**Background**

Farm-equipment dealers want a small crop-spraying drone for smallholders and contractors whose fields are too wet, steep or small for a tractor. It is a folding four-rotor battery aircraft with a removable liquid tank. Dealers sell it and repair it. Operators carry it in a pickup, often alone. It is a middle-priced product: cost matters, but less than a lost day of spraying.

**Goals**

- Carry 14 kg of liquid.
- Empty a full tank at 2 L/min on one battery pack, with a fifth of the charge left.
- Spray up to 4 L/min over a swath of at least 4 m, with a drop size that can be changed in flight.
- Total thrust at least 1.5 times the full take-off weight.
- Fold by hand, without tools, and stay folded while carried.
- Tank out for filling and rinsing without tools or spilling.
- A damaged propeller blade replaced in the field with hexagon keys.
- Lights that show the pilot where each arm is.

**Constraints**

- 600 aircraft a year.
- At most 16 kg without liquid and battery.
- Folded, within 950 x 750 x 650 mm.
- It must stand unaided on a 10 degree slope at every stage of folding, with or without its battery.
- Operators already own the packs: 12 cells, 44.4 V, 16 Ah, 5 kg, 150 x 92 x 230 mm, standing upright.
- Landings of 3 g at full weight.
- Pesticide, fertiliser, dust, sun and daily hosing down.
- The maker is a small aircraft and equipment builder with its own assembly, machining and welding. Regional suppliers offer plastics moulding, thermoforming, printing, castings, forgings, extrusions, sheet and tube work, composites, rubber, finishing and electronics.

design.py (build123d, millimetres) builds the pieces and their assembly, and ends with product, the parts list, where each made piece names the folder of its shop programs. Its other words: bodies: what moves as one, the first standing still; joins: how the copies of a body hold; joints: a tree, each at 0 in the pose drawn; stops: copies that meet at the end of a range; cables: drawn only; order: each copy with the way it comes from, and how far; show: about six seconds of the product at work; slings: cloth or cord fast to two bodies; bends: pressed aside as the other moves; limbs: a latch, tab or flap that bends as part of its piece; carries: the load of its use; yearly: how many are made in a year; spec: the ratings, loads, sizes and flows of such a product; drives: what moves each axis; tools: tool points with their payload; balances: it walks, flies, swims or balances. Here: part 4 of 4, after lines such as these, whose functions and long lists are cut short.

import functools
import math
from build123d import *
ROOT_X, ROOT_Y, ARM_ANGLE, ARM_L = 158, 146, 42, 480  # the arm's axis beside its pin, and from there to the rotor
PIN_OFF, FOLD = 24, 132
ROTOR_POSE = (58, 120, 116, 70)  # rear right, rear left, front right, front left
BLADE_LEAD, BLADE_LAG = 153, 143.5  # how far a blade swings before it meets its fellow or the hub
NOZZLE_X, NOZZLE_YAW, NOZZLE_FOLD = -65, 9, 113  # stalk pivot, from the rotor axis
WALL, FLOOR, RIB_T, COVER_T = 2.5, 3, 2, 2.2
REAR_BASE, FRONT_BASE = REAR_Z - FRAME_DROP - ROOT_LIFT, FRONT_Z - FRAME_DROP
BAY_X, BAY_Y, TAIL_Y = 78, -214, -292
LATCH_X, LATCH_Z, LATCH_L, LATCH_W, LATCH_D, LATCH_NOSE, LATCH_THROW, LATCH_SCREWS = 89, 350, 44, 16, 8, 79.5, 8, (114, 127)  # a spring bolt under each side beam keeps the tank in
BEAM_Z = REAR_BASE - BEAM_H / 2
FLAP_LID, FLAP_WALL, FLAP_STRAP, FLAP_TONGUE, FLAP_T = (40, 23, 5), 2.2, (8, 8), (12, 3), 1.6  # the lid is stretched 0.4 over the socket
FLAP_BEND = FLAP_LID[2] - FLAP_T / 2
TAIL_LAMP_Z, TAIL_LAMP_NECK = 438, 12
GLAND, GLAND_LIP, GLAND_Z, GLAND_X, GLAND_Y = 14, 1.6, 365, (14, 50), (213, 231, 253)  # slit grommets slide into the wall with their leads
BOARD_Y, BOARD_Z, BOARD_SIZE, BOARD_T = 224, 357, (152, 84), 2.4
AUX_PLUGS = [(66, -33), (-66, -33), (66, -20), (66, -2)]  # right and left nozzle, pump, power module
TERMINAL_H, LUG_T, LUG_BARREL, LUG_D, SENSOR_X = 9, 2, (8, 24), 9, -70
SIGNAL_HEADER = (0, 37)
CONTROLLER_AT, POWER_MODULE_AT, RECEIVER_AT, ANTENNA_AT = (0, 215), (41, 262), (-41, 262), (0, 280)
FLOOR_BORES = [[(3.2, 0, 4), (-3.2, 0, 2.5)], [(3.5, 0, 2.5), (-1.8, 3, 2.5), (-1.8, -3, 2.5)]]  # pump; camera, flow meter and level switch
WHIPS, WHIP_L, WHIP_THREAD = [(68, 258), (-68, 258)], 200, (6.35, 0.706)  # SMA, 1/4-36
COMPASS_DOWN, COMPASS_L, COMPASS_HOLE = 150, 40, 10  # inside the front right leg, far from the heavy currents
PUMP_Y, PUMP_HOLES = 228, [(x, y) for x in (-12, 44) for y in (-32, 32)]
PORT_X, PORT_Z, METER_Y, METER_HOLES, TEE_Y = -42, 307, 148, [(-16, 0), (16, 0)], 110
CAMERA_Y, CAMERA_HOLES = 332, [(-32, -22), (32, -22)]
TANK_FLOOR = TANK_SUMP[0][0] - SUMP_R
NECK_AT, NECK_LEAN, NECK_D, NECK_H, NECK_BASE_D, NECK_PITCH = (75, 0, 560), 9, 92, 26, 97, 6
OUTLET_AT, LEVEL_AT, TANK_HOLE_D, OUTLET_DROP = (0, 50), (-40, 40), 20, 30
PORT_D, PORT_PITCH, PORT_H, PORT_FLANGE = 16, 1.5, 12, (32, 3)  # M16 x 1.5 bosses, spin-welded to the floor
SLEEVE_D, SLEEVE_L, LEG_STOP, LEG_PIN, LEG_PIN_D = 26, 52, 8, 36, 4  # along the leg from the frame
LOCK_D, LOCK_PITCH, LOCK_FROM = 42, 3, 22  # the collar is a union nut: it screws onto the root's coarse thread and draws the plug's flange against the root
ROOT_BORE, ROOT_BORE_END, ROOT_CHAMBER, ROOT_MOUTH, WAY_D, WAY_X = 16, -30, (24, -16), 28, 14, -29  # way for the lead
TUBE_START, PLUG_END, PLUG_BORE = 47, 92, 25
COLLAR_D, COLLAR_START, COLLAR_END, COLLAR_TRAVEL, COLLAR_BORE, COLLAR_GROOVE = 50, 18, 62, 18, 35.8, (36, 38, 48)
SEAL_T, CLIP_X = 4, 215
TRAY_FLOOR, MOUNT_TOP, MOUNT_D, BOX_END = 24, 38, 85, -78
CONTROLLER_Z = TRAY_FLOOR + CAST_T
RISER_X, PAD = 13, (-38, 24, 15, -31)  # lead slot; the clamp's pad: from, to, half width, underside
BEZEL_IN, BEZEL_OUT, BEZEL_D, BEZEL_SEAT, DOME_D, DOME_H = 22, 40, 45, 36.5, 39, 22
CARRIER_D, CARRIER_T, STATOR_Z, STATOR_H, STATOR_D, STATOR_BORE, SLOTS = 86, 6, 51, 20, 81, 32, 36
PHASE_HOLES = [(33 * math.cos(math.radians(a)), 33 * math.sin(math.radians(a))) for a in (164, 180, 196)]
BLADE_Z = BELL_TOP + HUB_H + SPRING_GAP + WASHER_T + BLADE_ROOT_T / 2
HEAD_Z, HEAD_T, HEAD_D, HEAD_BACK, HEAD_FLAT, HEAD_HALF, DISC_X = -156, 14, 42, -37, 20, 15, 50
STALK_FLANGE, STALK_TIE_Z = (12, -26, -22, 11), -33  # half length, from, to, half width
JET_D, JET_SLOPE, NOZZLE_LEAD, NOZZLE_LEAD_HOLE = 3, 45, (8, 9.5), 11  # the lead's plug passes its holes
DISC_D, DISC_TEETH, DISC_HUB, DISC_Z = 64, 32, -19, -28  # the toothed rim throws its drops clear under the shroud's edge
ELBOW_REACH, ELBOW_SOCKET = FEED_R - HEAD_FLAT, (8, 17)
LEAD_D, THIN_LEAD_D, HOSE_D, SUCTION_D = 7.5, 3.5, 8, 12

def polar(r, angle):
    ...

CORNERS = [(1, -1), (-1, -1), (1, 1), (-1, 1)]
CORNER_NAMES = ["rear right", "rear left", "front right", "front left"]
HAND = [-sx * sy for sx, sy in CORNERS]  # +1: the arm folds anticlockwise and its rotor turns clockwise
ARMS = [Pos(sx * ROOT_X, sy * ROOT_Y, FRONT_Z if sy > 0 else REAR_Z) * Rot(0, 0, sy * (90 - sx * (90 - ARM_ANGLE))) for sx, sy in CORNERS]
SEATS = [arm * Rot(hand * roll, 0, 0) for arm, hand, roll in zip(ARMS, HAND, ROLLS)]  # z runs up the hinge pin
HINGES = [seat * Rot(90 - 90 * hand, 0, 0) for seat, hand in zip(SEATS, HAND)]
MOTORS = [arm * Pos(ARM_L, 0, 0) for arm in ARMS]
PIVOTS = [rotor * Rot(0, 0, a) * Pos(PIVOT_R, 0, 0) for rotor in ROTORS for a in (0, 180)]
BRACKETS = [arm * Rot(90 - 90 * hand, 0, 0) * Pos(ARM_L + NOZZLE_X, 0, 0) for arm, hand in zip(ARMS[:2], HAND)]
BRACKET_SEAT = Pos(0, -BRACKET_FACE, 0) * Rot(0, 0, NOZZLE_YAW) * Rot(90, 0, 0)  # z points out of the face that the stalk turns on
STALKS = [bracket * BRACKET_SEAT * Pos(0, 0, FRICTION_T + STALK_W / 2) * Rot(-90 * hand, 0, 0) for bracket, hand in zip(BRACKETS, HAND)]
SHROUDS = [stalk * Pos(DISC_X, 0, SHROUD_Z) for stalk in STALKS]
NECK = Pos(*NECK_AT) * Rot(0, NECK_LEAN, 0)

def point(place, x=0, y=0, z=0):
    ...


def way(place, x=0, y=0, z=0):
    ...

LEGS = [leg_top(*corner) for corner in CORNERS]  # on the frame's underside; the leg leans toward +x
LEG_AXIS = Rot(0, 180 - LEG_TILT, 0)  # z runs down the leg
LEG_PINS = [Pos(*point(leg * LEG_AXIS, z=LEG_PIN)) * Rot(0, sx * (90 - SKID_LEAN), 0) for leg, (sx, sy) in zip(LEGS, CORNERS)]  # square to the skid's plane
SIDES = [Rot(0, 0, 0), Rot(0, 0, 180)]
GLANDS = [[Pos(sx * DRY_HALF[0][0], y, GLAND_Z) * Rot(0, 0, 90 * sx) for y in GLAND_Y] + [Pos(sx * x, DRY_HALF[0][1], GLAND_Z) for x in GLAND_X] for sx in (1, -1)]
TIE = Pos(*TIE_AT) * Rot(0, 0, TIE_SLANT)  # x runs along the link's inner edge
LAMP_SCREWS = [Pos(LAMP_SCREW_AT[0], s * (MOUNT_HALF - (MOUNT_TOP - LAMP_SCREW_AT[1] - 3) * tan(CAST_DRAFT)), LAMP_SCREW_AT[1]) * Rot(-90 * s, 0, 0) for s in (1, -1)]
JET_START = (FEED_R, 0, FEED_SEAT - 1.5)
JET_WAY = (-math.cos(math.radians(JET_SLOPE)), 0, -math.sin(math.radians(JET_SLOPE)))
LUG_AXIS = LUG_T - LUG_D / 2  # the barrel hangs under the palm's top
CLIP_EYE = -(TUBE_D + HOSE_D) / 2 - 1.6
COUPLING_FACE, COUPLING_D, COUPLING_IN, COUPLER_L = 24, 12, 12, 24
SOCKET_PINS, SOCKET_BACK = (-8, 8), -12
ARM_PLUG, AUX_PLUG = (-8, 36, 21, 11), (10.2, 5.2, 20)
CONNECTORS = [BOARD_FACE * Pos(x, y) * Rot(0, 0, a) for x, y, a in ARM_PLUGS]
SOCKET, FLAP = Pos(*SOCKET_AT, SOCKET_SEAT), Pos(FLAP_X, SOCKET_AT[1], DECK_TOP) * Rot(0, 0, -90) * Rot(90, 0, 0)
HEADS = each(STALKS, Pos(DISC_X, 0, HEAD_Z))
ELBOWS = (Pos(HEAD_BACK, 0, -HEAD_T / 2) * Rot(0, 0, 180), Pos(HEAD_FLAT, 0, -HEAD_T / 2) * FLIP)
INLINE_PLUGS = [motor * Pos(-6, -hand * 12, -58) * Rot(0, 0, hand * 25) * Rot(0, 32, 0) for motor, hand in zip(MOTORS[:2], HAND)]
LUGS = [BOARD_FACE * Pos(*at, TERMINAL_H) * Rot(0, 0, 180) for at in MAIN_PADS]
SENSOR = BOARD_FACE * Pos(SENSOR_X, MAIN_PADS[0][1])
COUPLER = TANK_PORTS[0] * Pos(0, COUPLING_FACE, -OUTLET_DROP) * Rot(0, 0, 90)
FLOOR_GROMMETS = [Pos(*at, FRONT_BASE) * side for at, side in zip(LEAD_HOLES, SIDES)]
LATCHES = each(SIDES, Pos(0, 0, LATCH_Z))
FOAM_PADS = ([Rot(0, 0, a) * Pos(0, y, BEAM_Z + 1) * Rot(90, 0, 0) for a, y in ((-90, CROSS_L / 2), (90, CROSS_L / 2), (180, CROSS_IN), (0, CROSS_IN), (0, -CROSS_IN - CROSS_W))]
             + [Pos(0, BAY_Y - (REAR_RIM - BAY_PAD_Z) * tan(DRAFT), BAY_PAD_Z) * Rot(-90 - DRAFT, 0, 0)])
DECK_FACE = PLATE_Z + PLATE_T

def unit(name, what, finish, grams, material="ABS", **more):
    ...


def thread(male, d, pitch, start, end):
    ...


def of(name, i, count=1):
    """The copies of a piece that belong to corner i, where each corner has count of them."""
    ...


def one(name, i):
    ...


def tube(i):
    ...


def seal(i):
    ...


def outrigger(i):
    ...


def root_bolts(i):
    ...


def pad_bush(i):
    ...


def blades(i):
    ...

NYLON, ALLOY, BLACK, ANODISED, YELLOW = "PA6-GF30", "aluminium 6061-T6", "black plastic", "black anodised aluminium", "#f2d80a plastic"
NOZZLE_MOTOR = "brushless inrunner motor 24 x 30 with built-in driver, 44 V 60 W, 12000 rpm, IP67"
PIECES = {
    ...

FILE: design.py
    **unit("Arm lamp", "LED lamp module 12 V 1 W", "white plastic", 5),
    **unit("Nozzle motor", NOZZLE_MOTOR, "stainless steel", 55, "stainless steel 304"),
    **unit("Nozzle spindle", NOZZLE_MOTOR, "stainless steel", 15, "stainless steel 304", threads=[thread(True, 4, 0.7, (0, 0, DISC_Z + 0.3), (0, 0, DISC_Z - 6))]),
    **unit("Shaft seal", "radial lip seal 6 x 12 x 3, FKM", "black rubber", 0.5, "rubber FKM"),
    **unit("Elbow", "push-in swivel elbow, M5 to 8 mm hose", BLACK, 6, "acetal (POM)", threads=[thread(True, 5, 0.8, (0, 0, 0), (-5, 0, 0))]),
    **unit("Drip valve", "push-in swivel elbow with check valve, opens at 0.5 bar, 8 mm hose to M5", BLACK, 8, "acetal (POM)", threads=[thread(True, 5, 0.8, (0, 0, 0), (-5, 0, 0))]),
    **unit("Nozzle plug", "sealed in-line plug and socket, 4 poles, keyed, 60 V 5 A", BLACK, 7),
    **unit("Hose clip", "strap clip, 35 mm tube to 8 mm hose", BLACK, 2, "PA6"),
    **unit("Pump", "brushless diaphragm pump with driver, 44 V 150 W, 5 L/min, 3.5 bar, IP67", BLACK, 390, "PP"),
    **unit("Flow meter", "turbine flow meter 5 V, 0.3 to 6 L/min", BLACK, 40, "acetal (POM)"),
    **unit("Tee", "push-in stem tee, 8 mm", BLACK, 8, "acetal (POM)"),
    **unit("Tank outlet", "tank elbow M16 x 1.5 with O-ring, strainer and self-closing quick coupling", BLACK, 18, "PP", threads=[thread(True, PORT_D, PORT_PITCH, (0, 0, -PORT_H), (0, 0, -1))]),
    **unit("Hose coupler", "self-closing quick coupler for 12 mm hose", BLACK, 7, "PP"),
    **unit("Level switch", "level switch M16 x 1.5 with O-ring and sealed plug, 5 V", BLACK, 12, "PP", threads=[thread(True, PORT_D, PORT_PITCH, (0, 0, -PORT_H), (0, 0, -1))]),
    **unit("Cap vent", "snap-in breather valve", BLACK, 3, "PP"),
    **unit("Camera", "pilot's camera with two lamps, 12 V 6 W, IP67", BLACK, 85),
    **unit("Tail lamp", "status lamp 5 V 0.5 W", BLACK, 8),
    **unit("Power socket", "anti-spark panel socket with 9 mm contacts, 60 V, 160 A, 300 A for 30 s", "#e08a1e plastic", 36, "PA6"),
    **unit("Arm connector", "XT90 board socket with its lead's plug, keyed, 45 A, 90 A for 60 s", "#e8b010 plastic", 16, "PA6"),
    **unit("Small connector", "XT30 board socket with its lead's plug, keyed, 30 A", "#e8b010 plastic", 3, "PA6"),
    **unit("Flight controller", "flight controller with inertial sensors and barometer, 5 V 5 W", "dark grey paint", 87),
    **unit("Power module", "power module, 44 V to 5 V 3 A and 12 V 2 A, fused", BLACK, 40),
    **unit("Current sensor", "split-core Hall current sensor, 300 A, 5 V", BLACK, 8),
    **unit("Receiver", "radio receiver with video link and two antenna sockets, 12 V 3 W", BLACK, 35),
    **unit("Whip antenna", "2.4 GHz whip antenna with sealed SMA bulkhead jack and pigtail", BLACK, 12, threads=[thread(True, *WHIP_THREAD, (0, 0, 0), (0, 0, FLOOR + 5))]),
    **unit("Antenna nut", "SMA bulkhead nut 1/4-36", "brass", 0.6, "brass C360", threads=[thread(False, *WHIP_THREAD, (0, 0, 0), (0, 0, 3))]),
    **unit("Compass", "potted three-axis compass, 5 V 0.1 W", BLACK, 9),
    **unit("Satellite antenna", "satellite antenna, 5 V 0.5 W", BLACK, 40)}

UP, DOWN, FORE, AFT, LEFT, RIGHT = (0, 0, 1), (0, 0, -1), (0, 1, 0), (0, -1, 0), (-1, 0, 0), (1, 0, 0)
LOCK_TURN = COLLAR_TRAVEL / LOCK_PITCH * 360  # four turns take it off the thread, and it then slides clear along the tube
STOW_TURN = [720 + (-hand * (math.degrees(math.atan2(*way(arm, 1)[1::-1])) + 90 * -sy - pose)) % 360 for arm, hand, pose, (sx, sy) in zip(ARMS, HAND, ROTOR_POSE, CORNERS)]


def stowed(i):
    """A corner that is ready to fold: collar back, blades side by side (rear ones along their arm, front ones out of the way), nozzle up."""
    corner = CORNER_NAMES[i]
    return ({f"{corner} lock": LOCK_TURN, f"{corner} rotor": round(STOW_TURN[i] % 360, 1), f"{corner} blade 1": -90 * HAND[i], f"{corner} blade 2": 90 * HAND[i]}
            | ({f"{corner} nozzle": NOZZLE_FOLD} if i < 2 else {}))


BODIES, JOINTS, STOPS, DRIVES = {"frame": []}, [], [], []
# Inserts are melted in, feet are stretched on, grommets and push-in fittings grip by lips and collets, and the four radio and control units sit on foam tape
JOINS = ([[name, "Front frame-1", "press"] for name in of("Beam insert", 0, 4) + of("Deck insert", 0, 4) + of("Leg insert", 1, 6) + ["Cover insert-4", "Cover insert-5"]]
         + [[name, "Rear frame-1", "press"] for name in of("Leg insert", 0, 6) + of("Cover insert", 0, 3)]
         + [[name, one("Side beam", k), "press"] for k in (0, 1) for name in of("Slot grommet", k, 2)]
         + [[name, "Power board-1", "solder"] for name in of("Arm connector", 0, 4) + of("Small connector", 0, 4) + of("Board terminal", 0, 2)]
         + [[name, "Front frame-1", "snap"] for name in ("Pump grommet-1", "Sensor grommet-1")] + [[name, "Tank-1", "weld"] for name in of("Tank boss", 0, 2)]
         + [[name, "Front frame-1", "glue"] for name in of("Wall grommet", 0, 6) + of("Small wall grommet", 0, 4) + ["Canopy gasket-1"]]
         + [[one("Foam pad", k), name, "glue"] for k, name in enumerate(of("Side beam", 0, 2) + of("Cross beam", 0, 2) + ["Cross beam-1", "Rear frame-1"])]
         + [[f"{name}-1", "Electronics plate-1", "glue"] for name in ("Flight controller", "Power module", "Receiver", "Satellite antenna")]
         + [["Socket flap-1", "Rear deck-1", "snap"], ["Hose coupler-1", "Tank outlet-1", "snap"], ["Cap vent-1", "Filler cap-1", "snap"], ["Tee-1", "Flow meter-1", "press"],
            ["Current sensor-1", "Power board-1", "glue"], ["Compass-1", "Skid-1", "glue"], ["Cap gasket-1", "Filler cap-1", "press"]]
         + [["Tank-1", name, "rests"] for name in of("Side beam", 0, 2)])  # between the pads, and the two latch bolts stand in its grooves
# TIG, with the flat seams dressed flush; the ring is then drilled, aged and anodised as one
JOINS += [[name, one("Side beam", k), "weld"] for k in (0, 1) for name in of("Cross beam", 0, 2) + [outrigger(k), outrigger(k + 2), one("Clip stub", k)]]
JOINS += [[one("Clip bar", k), one("Clip stub", k), "weld"] for k in (0, 1)]
# Glue on a screw is medium thread locker, which a key undoes; the blade bolts and the screws of covers, plate and lugs have a locking patch instead
JOINS += [[one(screw, k), one(insert, k), "glue"] for screw, insert, count in (("Front beam bolt", "Beam insert", 4), ("Leg screw", "Leg insert", 12)) for k in range(count)]
JOINS += [[name, outrigger(i), "glue"] for i in range(4) for name in root_bolts(i)]
JOINS += [[one("Clip screw", i), one("Clip bar", i % 2), "glue"] for i in range(4)] + [[name, one("Latch case", k), "glue"] for k in (0, 1) for name in of("Latch screw", k, 2)]
LOCKED_DRIVE = [("Clamp screw", 4, "Motor mount"), ("Lid screw", 2, "Motor mount"), ("Lamp screw", 2, "Motor mount"), ("Carrier screw", 4, "Stator carrier"), ("Shaft screw", 1, "Rotor shaft"), ("Hub screw", 4, "Bell cap")]
LOCKED_NOZZLE = [("Bracket screw", 1, "Nozzle bracket"), ("Stalk bolt", 1, "Nozzle bracket"), ("Stalk screw", 4, "Nozzle head"), ("Head screw", 2, "Nozzle case"), ("Shroud screw", 2, "Nozzle case")]
JOINS += [[name, one(mate, i), "glue"] for screws, count in ((LOCKED_DRIVE, 4), (LOCKED_NOZZLE, 2)) for screw, n, mate in screws for i in range(count) for name in of(screw, i, n)]

for i, corner in enumerate(CORNER_NAMES):
    arm, collar, rotor = f"{corner} arm", f"{corner} collar", f"{corner} rotor"
    BODIES[arm] = [tube(i)] + [name for piece, count in (
        ("Hinge link", 1), ("Link tie", 1), ("Arm plug", 1), ("Link pin", 2), ("Motor mount", 1), ("Mount key", 1), ("Mount clamp", 1), ("Clamp screw", 4), ("Rotor controller", 1),
        ("Controller lid", 1), ("Lid screw", 2), ("Lamp bezel", 1), ("Arm lamp", 1), ("Lamp dome", 1), ("Stator carrier", 1), ("Carrier screw", 4), ("Stator", 1), ("Bearing outer ring", 2),
        ("Bearing spring", 1), ("Phase pin", 3), ("Lamp screw", 2)) for name in of(piece, i, count)] + [pad_bush(i)]
    BODIES[collar] = [one("Lock collar", i), one("Lock ring", i)]
    BODIES[rotor] = [name for piece, count in (
        ("Bell cap", 1), ("Magnet ring", 1), ("Rotor shaft", 1), ("Bearing inner ring", 2), ("Bearing spacer", 1), ("Shaft washer", 1), ("Shaft screw", 1), ("Propeller hub", 1),
        ("Hub screw", 4), ("Blade bush", 2), ("Blade spring", 2), ("Blade washer", 4), ("Blade bridge", 1), ("Blade bolt", 2)) for name in of(piece, i, count)]
    # Open, the collar presses the plug's flange onto the root's face; folded, the tube has snapped into an arm clip.
    JOINTS += [
        {"name": f"{corner} fold", "type": "hinge", "on": "frame", "moves": arm, "at": point(HINGES[i], 0, PIN_OFF), "axis": way(HINGES[i], z=1), "range": [0, FOLD],
         "after": stowed(i % 2) | stowed(i % 2 + 2) | ({f"{CORNER_NAMES[i - 2]} fold": FOLD} if i > 1 else {}), "holds_by": [one("Arm plug", i), one("Hinge root", i)]},
        {"name": f"{corner} lock", "type": "screw", "on": arm, "moves": collar, "at": point(ARMS[i], TUBE_START), "axis": way(ARMS[i], 1), "pitch": LOCK_PITCH, "range": [0, LOCK_TURN], "comes_out": True},
        {"name": rotor, "type": "hinge", "on": arm, "moves": rotor, "at": point(MOTORS[i], z=STATOR_Z), "axis": DOWN if HAND[i] > 0 else UP}]
    STOPS += [{"joint": f"{corner} fold", "at": 0, "between": [one("Arm plug", i), one("Hinge root", i)]}, {"joint": f"{corner} fold", "at": FOLD, "between": [one("Hinge link", i), one("Hinge root", i)]},
              {"joint": f"{corner} lock", "at": 0, "between": [one("Lock collar", i), one("Arm plug", i)]}]
    DRIVES.append({"joint": rotor, "by": [one("Stator", i), one("Magnet ring", i)], "rated": 3, "peak": 7, "speed": 4200 * 6, "brake": False})
    for k, blade in enumerate(blades(i)):
        BODIES[f"{corner} blade {k + 1}"] = [blade]
        JOINTS.append({"name": f"{corner} blade {k + 1}", "type": "hinge", "on": rotor, "moves": f"{corner} blade {k + 1}", "at": point(PIVOTS[2 * i + k], z=BLADE_Z),
                       "axis": DOWN if HAND[i] > 0 else UP, "range": [-BLADE_LAG, BLADE_LEAD], "holds_by": [of("Blade washer", 2 * i + k, 2)[0], blade]})
    JOINS += ([[one("Arm plug", i), tube(i), "glue"], [one("Motor mount", i), tube(i), "clamp"], [one("Mount clamp", i), tube(i), "clamp"],
               [one("Link tie", i), one("Hinge link", i), "tie"], [pad_bush(i), one("Mount clamp", i), "snap"], [one("Mount key", i), one("Motor mount", i), "press"],
               [one("Lamp bezel", i), one("Motor mount", i), "glue"], [one("Arm lamp", i), one("Lamp bezel", i), "glue"], [one("Lamp dome", i), one("Lamp bezel", i), "glue"],
               [one("Stator", i), one("Stator carrier", i), "glue"], [one("Magnet ring", i), one("Bell cap", i), "glue"], [one("Rotor shaft", i), one("Bell cap", i), "press"],
               [seal(i), one("Hinge root", i), "glue"], [seal(i), "Front frame-1" if i > 1 else "Rear frame-1", "glue"],
               [one("Foot", i), one("Skid", i // 2), "press"], [one("Leg pin", i), one("Skid", i % 2), "press"], [one("Leg pin", i), one("Leg socket", i), "press"]]
              + [[name, one(piece, i), "press"] for name in of("Link pin", i, 2) for piece in ("Hinge link", "Arm plug")]
              + [[name, outrigger(i), "press"] for name in of("Root dowel", i, 2)] + [[name, one("Stator carrier", i), "press"] for name in of("Phase pin", i, 3)]
              + [[one("Bearing outer ring", 2 * i), one("Stator carrier", i), "glue"]])

for i, corner in enumerate(CORNER_NAMES[:2]):
    stalk, disc = f"{corner} nozzle", f"{corner} disc"
    BODIES[f"{corner} arm"] += [one(piece, i) for piece in ("Hose clip", "Nozzle bracket", "Bracket screw", "Friction disc", "Stalk washer", "Stalk spring", "Stalk bolt", "Nozzle plug")] + of("Stop pin", i, 2)
    BODIES[stalk] = [name for piece, count in (("Nozzle stalk", 1), ("Stalk screw", 4), ("Nozzle head", 1), ("Head screw", 2), ("Drip valve", 1), ("Elbow", 1), ("Lead bush", 1), ("Stalk tie", 1), ("Nozzle case", 1), ("Nozzle motor", 1),
                                               ("Shaft seal", 1), ("Nozzle shroud", 1), ("Shroud screw", 2), ("Feed tube", 1)) for name in of(piece, i, count)]
    BODIES[disc] = [one(piece, i) for piece in ("Nozzle spindle", "Spray disc", "Disc nut")]
    JOINTS += [{"name": stalk, "type": "hinge", "on": f"{corner} arm", "moves": stalk, "at": point(STALKS[i]), "axis": way(STALKS[i], y=1), "range": [0, NOZZLE_FOLD],
                "holds_by": [one("Friction disc", i), one("Nozzle stalk", i)]},
               {"name": disc, "type": "hinge", "on": stalk, "moves": disc, "at": point(SHROUDS[i]), "axis": UP}]
    STOPS += [{"joint": stalk, "at": at, "between": [one("Nozzle stalk", i), one("Stop pin", 2 * i)]} for at in (0, NOZZLE_FOLD)]
    DRIVES.append({"joint": disc, "by": [one("Nozzle motor", i), one("Nozzle spindle", i)], "rated": 0.045, "peak": 0.1, "speed": 12000 * 6, "brake": False})
    JOINS += [[one("Hose clip", i), tube(i), "clamp"], [one("Nozzle bracket", i), tube(i), "clamp"], *[[name, one("Nozzle bracket", i), "press"] for name in of("Stop pin", i, 2)],
              [one("Nozzle motor", i), one("Nozzle case", i), "glue"], [one("Shaft seal", i), one("Nozzle shroud", i), "press"], [one("Feed tube", i), one("Nozzle shroud", i), "glue"],
              [one("Lead bush", i), one("Nozzle head", i), "press"], [one("Stalk tie", i), one("Nozzle stalk", i), "tie"]]

for k, latch in enumerate(("right latch", "left latch")):
    BODIES[latch] = of("Latch bolt", k)
    JOINTS.append({"name": latch, "type": "slide", "on": "frame", "moves": latch, "at": point(LATCHES[k], LATCH_X), "axis": way(LATCHES[k], 1), "range": [0, LATCH_THROW]})
    STOPS += [{"joint": latch, "at": at, "between": [one("Latch bolt", k), one("Latch case", k)]} for at in (0, LATCH_THROW)]

BODIES["cap"] = ["Filler cap-1", "Cap gasket-1", "Cap vent-1"]
JOINTS.append({"name": "filler cap", "type": "screw", "on": "frame", "moves": "cap", "at": NECK_AT, "axis": way(NECK, z=1), "pitch": NECK_PITCH, "range": [0, 3 * 360], "comes_out": True,
               "holds_by": ["Cap gasket-1", "Tank-1"]})
STOPS.append({"joint": "filler cap", "at": 0, "between": ["Cap gasket-1", "Tank-1"]})
LIMBS = [{"name": "socket flap", "of": "Socket flap-1", "box": [(-FLAP_LID[0], FLAP_BEND, -1), (FLAP_LID[0], FLAP_STRAP[1] + FLAP_LID[1] + 1, FLAP_LID[2] + 1)],
          "at": point(FLAP, 0, FLAP_BEND, FLAP_T / 2), "axis": way(FLAP, 1), "range": [0, 90]}]


# ---------------------------------------------------------------- order of assembly
def put(names, side=None, travel=30, **more):
    return {"put": [names] if isinstance(names, str) else names, **({"from": side, "travel": travel} if side else {}), **more}


def group(name, steps, side, travel, **more):
    return [{"group": name, "steps": steps}, put("@" + name, side, travel, **more)]


def skid_steps(k):
    steps = [put(one("Skid", k))] + [put(name, along=one("Skid", k)) for name in of("Foot", k, 2)]
    steps += [] if k else [put("Compass-1", way(LEGS[2] * LEG_AXIS, z=-1), COMPASS_DOWN + COMPASS_L)]
    steps += [put(one("Leg socket", i), way(LEGS[i] * LEG_AXIS, z=-1), 60) for i in (k, k + 2)]
    steps += [put([one("Leg pin", k), one("Leg pin", k + 2)], way(LEG_PINS[k], z=1))]
    return [*group(f"skid {k + 1}", steps, DOWN, 40), put(of("Leg screw", k, 3) + of("Leg screw", k + 2, 3), DOWN, 120)]


def root_steps(i):
    root, dowels, up = one("Hinge root", i), of("Root dowel", i, 2), way(SEATS[i], z=1)
    seating = [put(root, way(ARMS[i], 1), 55), put(dowels, UP, 40)] if i > 1 else [put(dowels, up, 20), put(root, path=[tuple(8 * v for v in up), (0, 0, 50)])]
    return [*seating, put(root_bolts(i), DOWN if i > 1 else up, 55), put(seal(i), UP, 25)]


def drive_steps(i):
    outer, inner = of("Bearing outer ring", i, 2), of("Bearing inner ring", i, 2)
    bell = [put(one("Bell cap", i)), put(one("Rotor shaft", i), UP, 55), put(one("Magnet ring", i), DOWN, 45)]
    motor = [put(one("Stator carrier", i)), put([outer[0], inner[0]], DOWN, 10), put(one("Bearing spacer", i), UP, 35), put(one("Bearing spring", i), UP, 10),
             put([outer[1], inner[1]], UP, 10), put(of("Phase pin", i, 3), UP, 18), put(one("Stator", i), UP),
             *group(f"bell {i + 1}", bell, UP, 45), put(one("Shaft washer", i), DOWN, 10), put(one("Shaft screw", i), DOWN, 15)]
    drive = [put(one("Motor mount", i)), put(one("Mount key", i), UP, 25), put(one("Rotor controller", i), UP, 20), put(one("Controller lid", i), UP, 15), put(of("Lid screw", i, 2), UP, 22),
             *group(f"motor {i + 1}", motor, UP, 25), put(of("Carrier screw", i, 4), DOWN)]
    lamp = [put(one("Lamp bezel", i)), put(one("Arm lamp", i), way(ARMS[i], 1), 10), put(one("Lamp dome", i), way(ARMS[i], 1), 12)]
    return [*group(f"drive {i + 1}", drive, UP, 40), *group(f"lamp {i + 1}", lamp, DOWN, 45), put(one("Mount clamp", i), DOWN, 30), put(of("Clamp screw", i, 4), DOWN),
            *[put(name, way(MOTORS[i] * screw, z=1), 14) for name, screw in zip(of("Lamp screw", i, 2), LAMP_SCREWS)], put(pad_bush(i), DOWN, 10)]


def arm_steps(i):
    out, back, up, down = way(ARMS[i], 1), way(ARMS[i], -1), way(SEATS[i], z=1), way(SEATS[i], z=-1)
    arm = [put(one("Arm plug", i)), put(tube(i), out, 55), put(one("Hinge link", i), back, 60), put(of("Link pin", i, 2), up, 36), put(one("Link tie", i), in_place="tied")]
    steps = [*group(f"tube {i + 1}", arm, out, 50), put(one("Hinge pin", i), up, 45), put(one("Hinge nut", i), down, 15),
             *group(f"collar {i + 1}", [put(one("Lock collar", i)), put(one("Lock ring", i), out, 10)], None, 0,
                    path=[tuple(travel * v for v in out) for travel in (COLLAR_TRAVEL, ARM_L)], lead=LOCK_PITCH, at=point(ARMS[i]))]
    if i < 2:
        face = way(BRACKETS[i] * BRACKET_SEAT, z=1)
        bracket = [put(one("Nozzle bracket", i)), put(of("Stop pin", i, 2), face, 12)]
        steps += [put(one("Hose clip", i), out, ARM_L - CLIP_X), *group(f"bracket {i + 1}", bracket, out, 80), put(one("Bracket screw", i), way(BRACKETS[i], z=1), 20)]
    return steps + drive_steps(i)


def nozzle_steps(i):
    face = way(BRACKETS[i] * BRACKET_SEAT, z=1)
    shroud = [put(one("Nozzle shroud", i)), put(one("Shaft seal", i), UP, 8), put(one("Feed tube", i), UP, 12)]
    nozzle = [put(one("Nozzle head", i)), put(one("Drip valve", i), way(STALKS[i], -1), 10), put(one("Elbow", i), way(STALKS[i], 1), 10), put(one("Lead bush", i), UP, 10),
              put(one("Nozzle case", i), DOWN, 20), put(of("Head screw", i, 2), UP, 25),
              put([one("Nozzle motor", i), one("Nozzle spindle", i)], DOWN, 35), *group(f"shroud {i + 1}", shroud, DOWN, 35), put(of("Shroud screw", i, 2), DOWN),
              put(one("Spray disc", i), DOWN, 20), put(one("Disc nut", i), DOWN, 12), put(one("Nozzle stalk", i), UP, 20), put(of("Stalk screw", i, 4), UP, 15)]
    return [put(one("Friction disc", i), face, 15), *group(f"nozzle {i + 1}", nozzle, face, 40), put(one("Stalk washer", i), face, 10), put(one("Stalk spring", i), face, 10),
            put(one("Stalk bolt", i), face, 35), put(one("Nozzle plug", i), DOWN, 12), put(one("Stalk tie", i), in_place="tied")]


def side_steps(k):
    """Tank latch, arm clips and battery strap of one side."""
    out, inward = way(SIDES[k], 1), way(SIDES[k], -1)
    return [put([one("Latch case", k), one("Latch bolt", k)], DOWN), put(of("Latch screw", k, 2), UP, 25),
            put([one("Arm clip", i) for i in (k, k + 2)], out, 15), put([one("Clip screw", i) for i in (k, k + 2)], out, 45),
            *[put(one(name, k), inward, 20) for name in ("Battery strap", "Strap washer", "Strap screw")], put(one("Strap nut", k), out, 12)]


def propeller_steps(i):
    washers = of("Blade washer", i, 4)
    return [put(one("Propeller hub", i), UP, 15), put(of("Hub screw", i, 4), UP, 20), put(of("Blade bush", i, 2), UP, 15), put(of("Blade spring", i, 2), UP, 15), put(washers[::2], UP, 15), put(blades(i), UP, 25),
            put(washers[1::2], UP, 10), put(one("Blade bridge", i), UP, 10), put(of("Blade bolt", i, 2), UP)]


ORDER = [
    put("Side beam-1"), put(of("Cross beam", 0, 2), LEFT), put("Side beam-2", LEFT), put([outrigger(0), outrigger(2)], RIGHT), put([outrigger(1), outrigger(3)], LEFT),
    *[put(one(name, k), way(SIDES[k], 1)) for k in (0, 1) for name in ("Clip stub", "Clip bar")],
    put(of("Beam sleeve", 0, 8) + of("Slot grommet", 0, 4), UP),
    *group("front frame", [put("Front frame-1"), put(of("Beam insert", 0, 4) + of("Deck insert", 0, 4) + ["Cover insert-4", "Cover insert-5"], UP, 15),
                           put(of("Leg insert", 1, 6), DOWN, 12)], DOWN, 40),
    put(of("Front beam bolt", 0, 4), UP, 45),
    *group("rear frame", [put("Rear frame-1"), put(of("Cover insert", 0, 3), UP, 12), put(of("Leg insert", 0, 6), DOWN, 12)], UP, 20),
    put(of("Beam washer", 0, 4), UP, 55), put(of("Rear beam bolt", 0, 4), UP, 60), put("Battery tray-1", DOWN, 20), put(of("Beam nut", 0, 4), DOWN, 15),
    *side_steps(0), *side_steps(1), *[put(one("Foam pad", k), way(pad, z=1), 10) for k, pad in enumerate(FOAM_PADS)],
    *[step for i in range(4) for step in root_steps(i)], *skid_steps(0), *skid_steps(1),
    *[step for i in range(4) for step in arm_steps(i)], *nozzle_steps(0), *nozzle_steps(1),
    put("Pump-1", DOWN), *group("meter", [put("Flow meter-1"), put("Tee-1", AFT, 15)], DOWN, 45), put("Camera-1", DOWN), put(of("Floor screw", 0, 8), DOWN, 16),
    put(["Pump grommet-1", "Sensor grommet-1"] + of("Whip antenna", 0, 2), DOWN, 12), put(of("Antenna nut", 0, 2), UP, 12),
    *group("board", [put("Power board-1"), put(of("Arm connector", 0, 4) + of("Small connector", 0, 4) + of("Board terminal", 0, 2) + ["Current sensor-1"], UP, 10)], UP, 50),
    put(of("Standoff", 0, 4), UP, 12), put(of("Lug", 0, 2), UP, 15), put(of("Lug screw", 0, 2), UP, 15),
    put(of("Wall grommet", 0, 6) + of("Small wall grommet", 0, 4), UP, 20), put("Canopy gasket-1", UP, 20),
    put("Electronics plate-1", UP), put(of("Plate screw", 0, 4), UP, 12), put(["Flight controller-1", "Power module-1", "Receiver-1", "Satellite antenna-1"], UP, 20),
    put("Tail lamp-1", UP, 20),
    *group("deck", [put("Rear deck-1"), put("Power socket-1", DOWN, 25), put(of("Socket screw", 0, 2), DOWN, 15), put("Socket flap-1", UP, 10)], UP, 40),
    put("Canopy-1", UP, 110), put(of("Cover screw", 0, 9)[2:], UP, 50),
    *[put(one("Cover screw", i), path=[tuple(6 * v for v in way(SEATS[i], z=1)), (0, 0, 45)]) for i in (0, 1)],
    # The tether's ring is pushed over the neck by hand once the cap is on
    *group("tank", [put("Tank-1"), put(of("Tank boss", 0, 2), DOWN, 10), put(["Tank outlet-1", "Level switch-1"], DOWN, 50),
                    *group("cap", [put("Filler cap-1"), put("Cap gasket-1", way(NECK, z=-1)), put("Cap tether-1", way(NECK, 1), 110), put("Cap vent-1", way(NECK, z=1), 12)], way(NECK, z=1), 30,
                           lead=NECK_PITCH, at=NECK_AT)], UP, 390, aside={one("Latch bolt", k): point(SIDES[k], LATCH_THROW) for k in (0, 1)}),
    put("Hose coupler-1", FORE, 20),
    *[step for i in range(4) for step in propeller_steps(i)]]


# ---------------------------------------------------------------- leads and hoses
def via(body, place, at, heading):
    return [body, point(place, *at), way(place, *heading)]


def fixed(*stations):
    return [via("frame", Location(), at, heading) for at, heading in stations]


def cable(d, through, finish="black rubber"):
    return {"d": d, "finish": finish, "through": through}


def sided(sx, *stations):
    """Stations that are given for the right side."""
    return fixed(*[((sx * x, y, z), (sx * u, v, w)) for (x, y, z), (u, v, w) in stations])


def leaving(gland):
    return [via("frame", gland, (0, y, 0), (0, -1, 0)) for y in (3, -3)]


def backward(through):
    return [[body, at, tuple(-v for v in heading)] for body, at, heading in through[::-1]]

def through_hinge(i, lift, tied):
    """From the root's way past the tie on the link into the tube. Folding draws 30 mm through the root, out of a loop in the body."""
    arm, (x, y), z = f"{CORNER_NAMES[i]} arm", polar(1, ARM_ANGLE), HAND[i] * lift
    return [via("frame", HINGES[i], (WAY_X - 19 * x, -19 * y, z), (x, y, 0)), via("frame", HINGES[i], (-22, 2.5, z), (1, 0.4, 0)), via("frame", HINGES[i], (-4, 12 - tied / 2, z), (1, 0.1, 0)),
            via(arm, HINGES[i] * TIE, (0, -tied / 2, z), (1, 0.2, 0)), via(arm, HINGES[i], (28, -3.5, z), (1, -0.35, 0)), via(arm, HINGES[i], (60, -6, z), (1, 0, 0)),
            via(arm, HINGES[i], (PLUG_END, -6, z), (1, 0, 0)), via(arm, MOTORS[i], (-16, 0, lift), (1, 0, 0))]


def arm_lead(i):
    sx, sy = CORNERS[i]
    through = [via("frame", CONNECTORS[i], (ARM_PLUG[1], 0, ARM_PLUG[3] / 2), (1, 0, 0)), *leaving(GLANDS[sx < 0][2 + (sy > 0)])]
    if sy < 0:
        through += sided(sx, ((108, 241, 383), (0.3, -0.7, 0.8)), ((101, 210, 405), (-0.3, -1, 0.3)), ((94, 170, 409), (0, -1, -0.3)), ((94.8, 143, 389), (0, -1, -1.2)), ((94, 104, 368), AFT),
                         ((94, -104, 368), AFT), ((94.8, -143, 389), (0, -1, 1.3)), ((94, -174, 407), (0, -1, 0.1)), ((91, -197, 430), UP), ((88, -174, 453), FORE), ((88, -146, 435), (0.2, 1, -0.9)))
    else:
        through += sided(sx, ((14, 131, 389), UP), ((39, 129, 414), RIGHT), ((64, 127, 389), DOWN), ((90, 127, 352), RIGHT))
    return cable(LEAD_D, through + through_hinge(i, 1.6, LEAD_D) + [via(f"{CORNER_NAMES[i]} arm", MOTORS[i], (10, 0, CONTROLLER_Z), UP)])


def drive_leads(i):
    arm = f"{CORNER_NAMES[i]} arm"
    phases = [cable(3, [via(arm, MOTORS[i], (*at, z), UP) for z in (MOUNT_TOP + CARRIER_T + 1, STATOR_Z - 3.5)], "copper") for at in PHASE_HOLES]
    return phases + [cable(1.5, [via(arm, MOTORS[i], (15.5, y, CONTROLLER_Z), DOWN), via(arm, MOTORS[i], (15.5, y, 13), DOWN), via(arm, MOTORS[i], (BEZEL_SEAT, y, 0), (1, 0, 0))], finish)
                     for y, finish in ((-5.8, "red rubber"), (-3.8, "black rubber"))]


def aux_plug(k, dx=0):
    return AUX_PLUGS[k][0] + dx, BOARD_Y + AUX_PLUGS[k][1], AUX_TOP


def nozzle_lines(i):
    """Supply and command from the board to the in-line plug, from there down the stalk, and the hose. From the mount to the stalk's tie the loop is 170 long; folded, those two are 125 apart."""
    sx, arm, stalk = CORNERS[i][0], f"{CORNER_NAMES[i]} arm", f"{CORNER_NAMES[i]} nozzle"
    return [
        cable(THIN_LEAD_D, fixed((aux_plug(i), UP)) + sided(sx, ((58, 183, 394), (-1, -1, 0)), ((50, 174, 378), DOWN)) + leaving(GLANDS[i][4])
              + sided(sx, ((54, 142, 380), (0.3, 0, 1)), ((74, 148, 408), (1, 0.2, 0.2)), ((91, 143, 400), (0.5, -0.6, -0.7)), ((94, 135, 389), (0, -1, -1)), ((94, 108, 378), AFT), ((94, -108, 378), AFT),
                      ((94, -134, 389), (0, -1, 1.2)), ((93, -171, 415), (0, -1, 0.15)), ((91, -187, 430), UP), ((88, -173, 443), FORE), ((88, -150, 429), (0.2, 1, -0.9)))
              + through_hinge(i, -4, THIN_LEAD_D)
              + [via(arm, MOTORS[i], (RISER_X, 0, PAD[3] + 6), DOWN), via(arm, MOTORS[i], (RISER_X, 0, PAD[3] - 4), DOWN), via(arm, MOTORS[i], (35, 6 * HAND[i], -62), DOWN),
                 via(arm, MOTORS[i], (22, 1 * HAND[i], -74), (-1, -0.45 * HAND[i], 0)), via(arm, INLINE_PLUGS[i], (20, 0, 0), (-1, 0, 0))]),
        cable(THIN_LEAD_D, [via(arm, INLINE_PLUGS[i], (-20, 0, 0), (-1, 0, 0)), via(stalk, STALKS[i], (26, 0, -18), (-1, -0.3 * HAND[i], 0)),
                            *[via(stalk, STALKS[i], (x, 0, z), heading) for x, z, heading in ((10.9, STALK_TIE_Z, DOWN), (21, -57, (0.5, 0, -1)), (43, -108, (0.4, 0, -1)))],
                            via(stalk, HEADS[i], (*NOZZLE_LEAD, 6), DOWN), via(stalk, HEADS[i], (*NOZZLE_LEAD, -HEAD_T), DOWN)]),
        cable(HOSE_D, fixed(((PORT_X + sx * 9, TEE_Y, PORT_Z), (sx, 0, 0))) + sided(sx, ((82, TEE_Y, PORT_Z), RIGHT), ((118, 70, 312), (0, -1, 0.2)), ((120, -110, 346), (0.1, -1, 0.1)))
              + [via(arm, ARMS[i], (120, 0, -34), (1, 0, 0.2)), via(arm, ARMS[i], (CLIP_X - 8, 0, CLIP_EYE), (1, 0, 0)), via(arm, ARMS[i], (CLIP_X + 8, 0, CLIP_EYE), (1, 0, 0)),
                 via(arm, ARMS[i], (360, -22 * HAND[i], -44), (1, -0.25 * HAND[i], -0.5)),
                 via(stalk, HEADS[i] * ELBOWS[0], (ELBOW_REACH, 0, ELBOW_SOCKET[1] + 2), DOWN), via(stalk, HEADS[i] * ELBOWS[0], (ELBOW_REACH, 0, ELBOW_SOCKET[0]), DOWN)], "clear")]


def main_lead(k):
    slot, low = 148 - 12 * k, 368 + 9 * k
    bend = [((104, 178, 408), (0.15, 1, -0.2)), ((109, 207, 382), (-0.4, 0.5, -0.9))] if k == 0 else [((113, 170, 408), (0.5, 1, -0.1)), ((118, 214, 379), (-0.3, 1, -0.8))]
    return cable(LEAD_D, [via("frame", SOCKET, (0, SOCKET_PINS[k], SOCKET_BACK), DOWN)]
                 + sided(-1, ((105, -186 + 13 * k, 411 + 7 * k), (-0.1, 1, -0.15 - 0.2 * k)), ((101.2, -slot, 389), (0, 1, -1.4)), ((102, -104, low), FORE), ((102, 104, low), FORE), ((101.2, slot, 389), (0, 1, 1.4)), *bend)
                 + backward(leaving(GLANDS[1][k])) + [via("frame", LUGS[k], (LUG_BARREL[0] + 4, 0, LUG_AXIS), (-1, 0, 0))], ("red rubber", "black rubber")[k])


def through_floor(k, n):
    return [(point(FLOOR_GROMMETS[k], *FLOOR_BORES[k][n][:2], z), UP) for z in (-3, 8)]


def patch(start, end):
    """A short lead from the top of one unit to the top of another."""
    high = max(start[2], end[2]) + 12
    return cable(2.5, fixed((start, UP), (((start[0] + end[0]) / 2, (start[1] + end[1]) / 2, high), (end[0] - start[0], end[1] - start[1], 0)), (end, DOWN)))


def to_controller(sx, y):
    return sided(sx, ((CONTROLLER_SIDE, y, DECK_FACE + 10), LEFT))


CONTROLLER_SIDE, CONTROLLER_TOP, AUX_TOP, PLUG_TOP = 36.5, DECK_FACE + 18, BOARD_Z + BOARD_T + AUX_PLUG[2], BOARD_Z + BOARD_T + ARM_PLUG[3]
# Rails. 44.4 V from the 12-cell pack (the operator's, with its own protection board): power socket, 16 mm2 pair in the left beam, M6 lugs, power board.
#   103 A when spraying at 33 kg (14 dry, 5 of pack, 14 in the full tank). Flat out, for seconds, 247 A lifts 1.8 times that weight; socket, pair, terminals and board are rated for it.
#   The Hall sensor on the plus lead and the board's divider give the flight controller current, charge used and voltage.
#   Each rotor: XT90 on the board, sleeved 12 AWG lead through hinge and tube, 80 A controller, three phase pins, stator. No encoder or brake, and no fuse that could stop a rotor in flight.
#   It hovers at 2,900 rpm with 81 N, 2.9 N m and 24 A; flat out it reaches 3,900 rpm with 150 N and 60 A. The peak of 7 N m is 73 A in the phases, while speeding up.
#   Each arm lamp: 12 V 0.1 A from its controller. Each nozzle motor, with its own driver: 44.4 V 1.4 A from its own XT30, fused at 3 A, by its own lead and the in-line plug.
#   Pump, with its own driver: 44.4 V 3.4 A from an XT30 fused at 7 A. Power module: 44.4 V 1 A from an XT30 fused at 3 A.
# Commands: one twisted pair, signal and return, from the flight controller to each rotor, each nozzle and the pump; a pair leaves its lead's sleeve behind the plug.
# 5 V 3 A from the power module: flight controller, and from it antenna, compass, current sensor, flow meter, level switch and tail lamp. 12 V 2 A: receiver and camera.
# Stop: the pilot disarms by radio, and the controllers stop without their command; the anti-spark plug is the isolator.
# An arm lead is threaded from the body outward by its bullet ends, and every other plug passes its hole before the slit grommet goes in.
CABLES = [
    main_lead(0), main_lead(1), *[arm_lead(i) for i in range(4)], *[lead for i in range(4) for lead in drive_leads(i)], *nozzle_lines(0), *nozzle_lines(1),
    cable(SUCTION_D, [via("frame", COUPLER, (x, 0, 0), (1, 0, 0)) for x in (COUPLER_L - 12, COUPLER_L + 2)]
          + fixed(((-20, 166, 165), (-0.25, 0.6, 1)), *[((PORT_X, PUMP_Y, FRONT_BASE - z), UP) for z in (68, 54)]), "clear"),
    cable(HOSE_D, fixed(((PORT_X, PUMP_Y - 32, PORT_Z), AFT), ((PORT_X, METER_Y + 16, PORT_Z), AFT)), "clear"),
    # commands of rear rotors, front rotors and nozzles
    *[cable(2.5, sided(sx, ((65, GLAND_Y[2], PLUG_TOP), UP), ((62, 243, 394), (-0.5, -1, 0.5))) + to_controller(sx, 234)) for sx in (1, -1)],
    *[cable(2.5, sided(sx, ((GLAND_X[0], 174, PLUG_TOP), UP), ((GLAND_X[0], CONTROLLER_AT[1] - 24, DECK_FACE + 10), FORE))) for sx in (1, -1)],
    *[cable(2, fixed((aux_plug(k, -3.5 * sx), UP)) + to_controller(sx, 197)) for k, sx in enumerate((1, -1))],
    # pump's supply and command, power module, voltage and current
    cable(4, fixed(((61, PUMP_Y, 304), RIGHT), ((84, 256, 300), FORE), *through_floor(0, 0), ((67, 282, 378), (0.3, -0.6, 1)), ((73, 250, 402), AFT), ((69, 217, 401), (-0.2, -1, -0.4)), (aux_plug(2), DOWN))),
    cable(2.5, fixed(((61, PUMP_Y + 8, 304), RIGHT), ((78, 258, 306), FORE), *through_floor(0, 1), ((50, 295, 386), UP), ((36, 262, 412), (-0.3, -1, 0.2)), ((28, 230, CONTROLLER_TOP), (0, -0.5, -1)))),
    cable(3, fixed((aux_plug(3), UP), ((56, 232, 401), (-1, 1, 0.4)), ((48, 250, DECK_FACE + 13), (0, 0.5, -1)))),
    cable(2, fixed(((0, BOARD_Y + SIGNAL_HEADER[1], BOARD_Z + BOARD_T), UP), ((-22, 252, 377), (-1, -0.6, 0)), ((-52, 226, 384), (-0.3, -0.3, 1))) + to_controller(-1, 222)),
    cable(2, [via("frame", SENSOR, (0, 0, 17), UP)] + to_controller(-1, 209)),
    patch((34, 250, DECK_FACE + 13), (18, 222, CONTROLLER_TOP)), patch((-34, 250, DECK_FACE + 12), (-18, 222, CONTROLLER_TOP)), patch((0, 266, DECK_FACE + 14), (0, 226, CONTROLLER_TOP)),
    patch((34, 270, DECK_FACE + 13), (-34, 270, DECK_FACE + 12)),
    # camera, flow meter, level switch
    cable(2.5, fixed(((-30, CAMERA_Y - 14, 288), AFT), *through_floor(1, 0), ((-57, 291, 380), UP), ((-48, 282, DECK_FACE + 7), AFT))),
    cable(2.5, fixed(((PORT_X - 11, METER_Y + 10, 316), LEFT), ((-78, 190, 314), FORE), ((-78, 264, 308), FORE), *through_floor(1, 1), ((-46, 297, 386), UP), ((-30, 262, 414), (0.3, -1, 0.2)),
                     ((-28, 230, CONTROLLER_TOP), (0, -0.5, -1)))),
    cable(2.5, fixed(((*LEVEL_AT, TANK_FLOOR - PORT_H - 12), DOWN), ((-46, 80, 94), FORE), ((-56, 220, 190), (0, 0.7, 1)), *through_floor(1, 2), ((-40, 300, 386), UP), ((-22, 262, 416), (0.3, -1, 0.2)),
                     ((-10, 232, CONTROLLER_TOP), (0, -0.5, -1)))),
    # whip antennas, compass, tail lamp
    cable(1.8, fixed(((*WHIPS[0], FRONT_BASE + FLOOR + 5), UP), ((50, 270, 350), LEFT), ((-44, 274, 352), LEFT), ((-66, 277, 378), UP), ((-56, 275, DECK_FACE + 6), RIGHT))),
    cable(1.8, fixed(((*WHIPS[1], FRONT_BASE + FLOOR + 5), UP), ((-71, 271, 356), (0, 0.3, 1)), ((-69, 270, 380), UP), ((-56, 267, DECK_FACE + 6), RIGHT))),
    cable(THIN_LEAD_D, [via("frame", LEGS[2] * LEG_AXIS, at, DOWN) for at in ((0, 0, COMPASS_DOWN), (3.5, -3.5, LEG_PIN), (0, 0, -4))] + backward(leaving(GLANDS[0][1]))
          + fixed(((60, 229, 384), (-0.4, -0.2, 1))) + to_controller(1, 226)),
    cable(THIN_LEAD_D, fixed(((0, TAIL_Y + 9, TAIL_LAMP_Z), FORE), ((50, -246, 432), RIGHT), ((100, -238, 428), (1, 0.6, 0)), ((114, -205, 424), FORE), ((102, -143, 389), (0, 1, -0.9)), ((102, -104, 376), FORE),
                             ((102, 104, 376), FORE), ((102, 143, 389), (0, 1, 0.9)), ((108, 180, 400), (0.1, 1, -0.2)), ((106, 208, 378), (-0.5, 0.4, -0.8))) + backward(leaving(GLANDS[0][0]))
          + fixed(((57, 213, 381), (-0.4, 0, 1))) + to_controller(1, 213))]

RUN = {f"{corner} rotor": turn for corner, turn in zip(CORNER_NAMES, STOW_TURN)} | {f"{corner} disc": 2160 for corner in CORNER_NAMES[:2]}
STOW = {joint: value for i in range(4) for joint, value in stowed(i).items() if joint not in RUN}
LAY_BACK = 172  # the front blades come to lie along their arm, beside the deck
FOLD_ORDER = (0, 2, 1, 3)  # one side, then the other, or with the pack in: with only both rear arms forward and no pack it stands on the point of tipping
SHOW = [{"light": True, "seconds": 0.3}, {"move": RUN, "seconds": 2.2, "steady": True}, {"move": STOW, "seconds": 1.1},
        *[{"move": {f"{CORNER_NAMES[i]} fold": FOLD} | ({f"{CORNER_NAMES[i]} rotor": STOW_TURN[i] + LAY_BACK} if i > 1 else {}), "seconds": 0.7} for i in FOLD_ORDER]]

# The tank is vented and drains to the pump; each nozzle's passage is open from its hose to the jet over the disc.
FLOWS = [{"of": "water", "bar": 0.05, "in": point(NECK, z=-10), "out": (OUTLET_AT[0], OUTLET_AT[1] + 12, TANK_FLOOR - OUTLET_DROP), "bore": 1},
         *[{"of": "water", "bar": 0.5, "in": point(HEADS[i] * ELBOWS[0], ELBOW_REACH, 0, ELBOW_SOCKET[0] + 3), "out": point(SHROUDS[i], *Vector(JET_START) + Vector(JET_WAY) * 6), "bore": 2.5} for i in (0, 1)]]

product = {
    "name": "Folding four-rotor crop sprayer", "yearly": 600, "pieces": PIECES, "bodies": BODIES, "joins": JOINS, "joints": JOINTS, "stops": STOPS, "drives": DRIVES,
    "tools": [{"on": "Tank-1", "at": (0, 0, BEAM_Z), "payload_kg": 14}], "limbs": LIMBS, "balances": True, "cables": CABLES, "order": ORDER, "show": SHOW,
    "slings": [["Cap tether-1", "frame", "cap"]],  # a thin plastic strap that folds like webbing
    "bends": [[one("Arm clip", i), tube(i)] for i in range(4)],
    "carries": [{"on": ["Tank-1"], "newtons": 140}, {"on": ["Battery tray-1"], "newtons": 150}],  # the full tank; the pack in a landing at 3 g
    "spec": {"grams": 12400, "volts": 44.4, "watts": 4600, "flows": FLOWS,
             "loads": [{"in": "Tank-1", "bar": 0.05}, *[{"on": one("Stator carrier", i), "newtons": 150, "way": UP, "at": point(MOTORS[i], z=MOUNT_TOP)} for i in (0, 2)]]}}
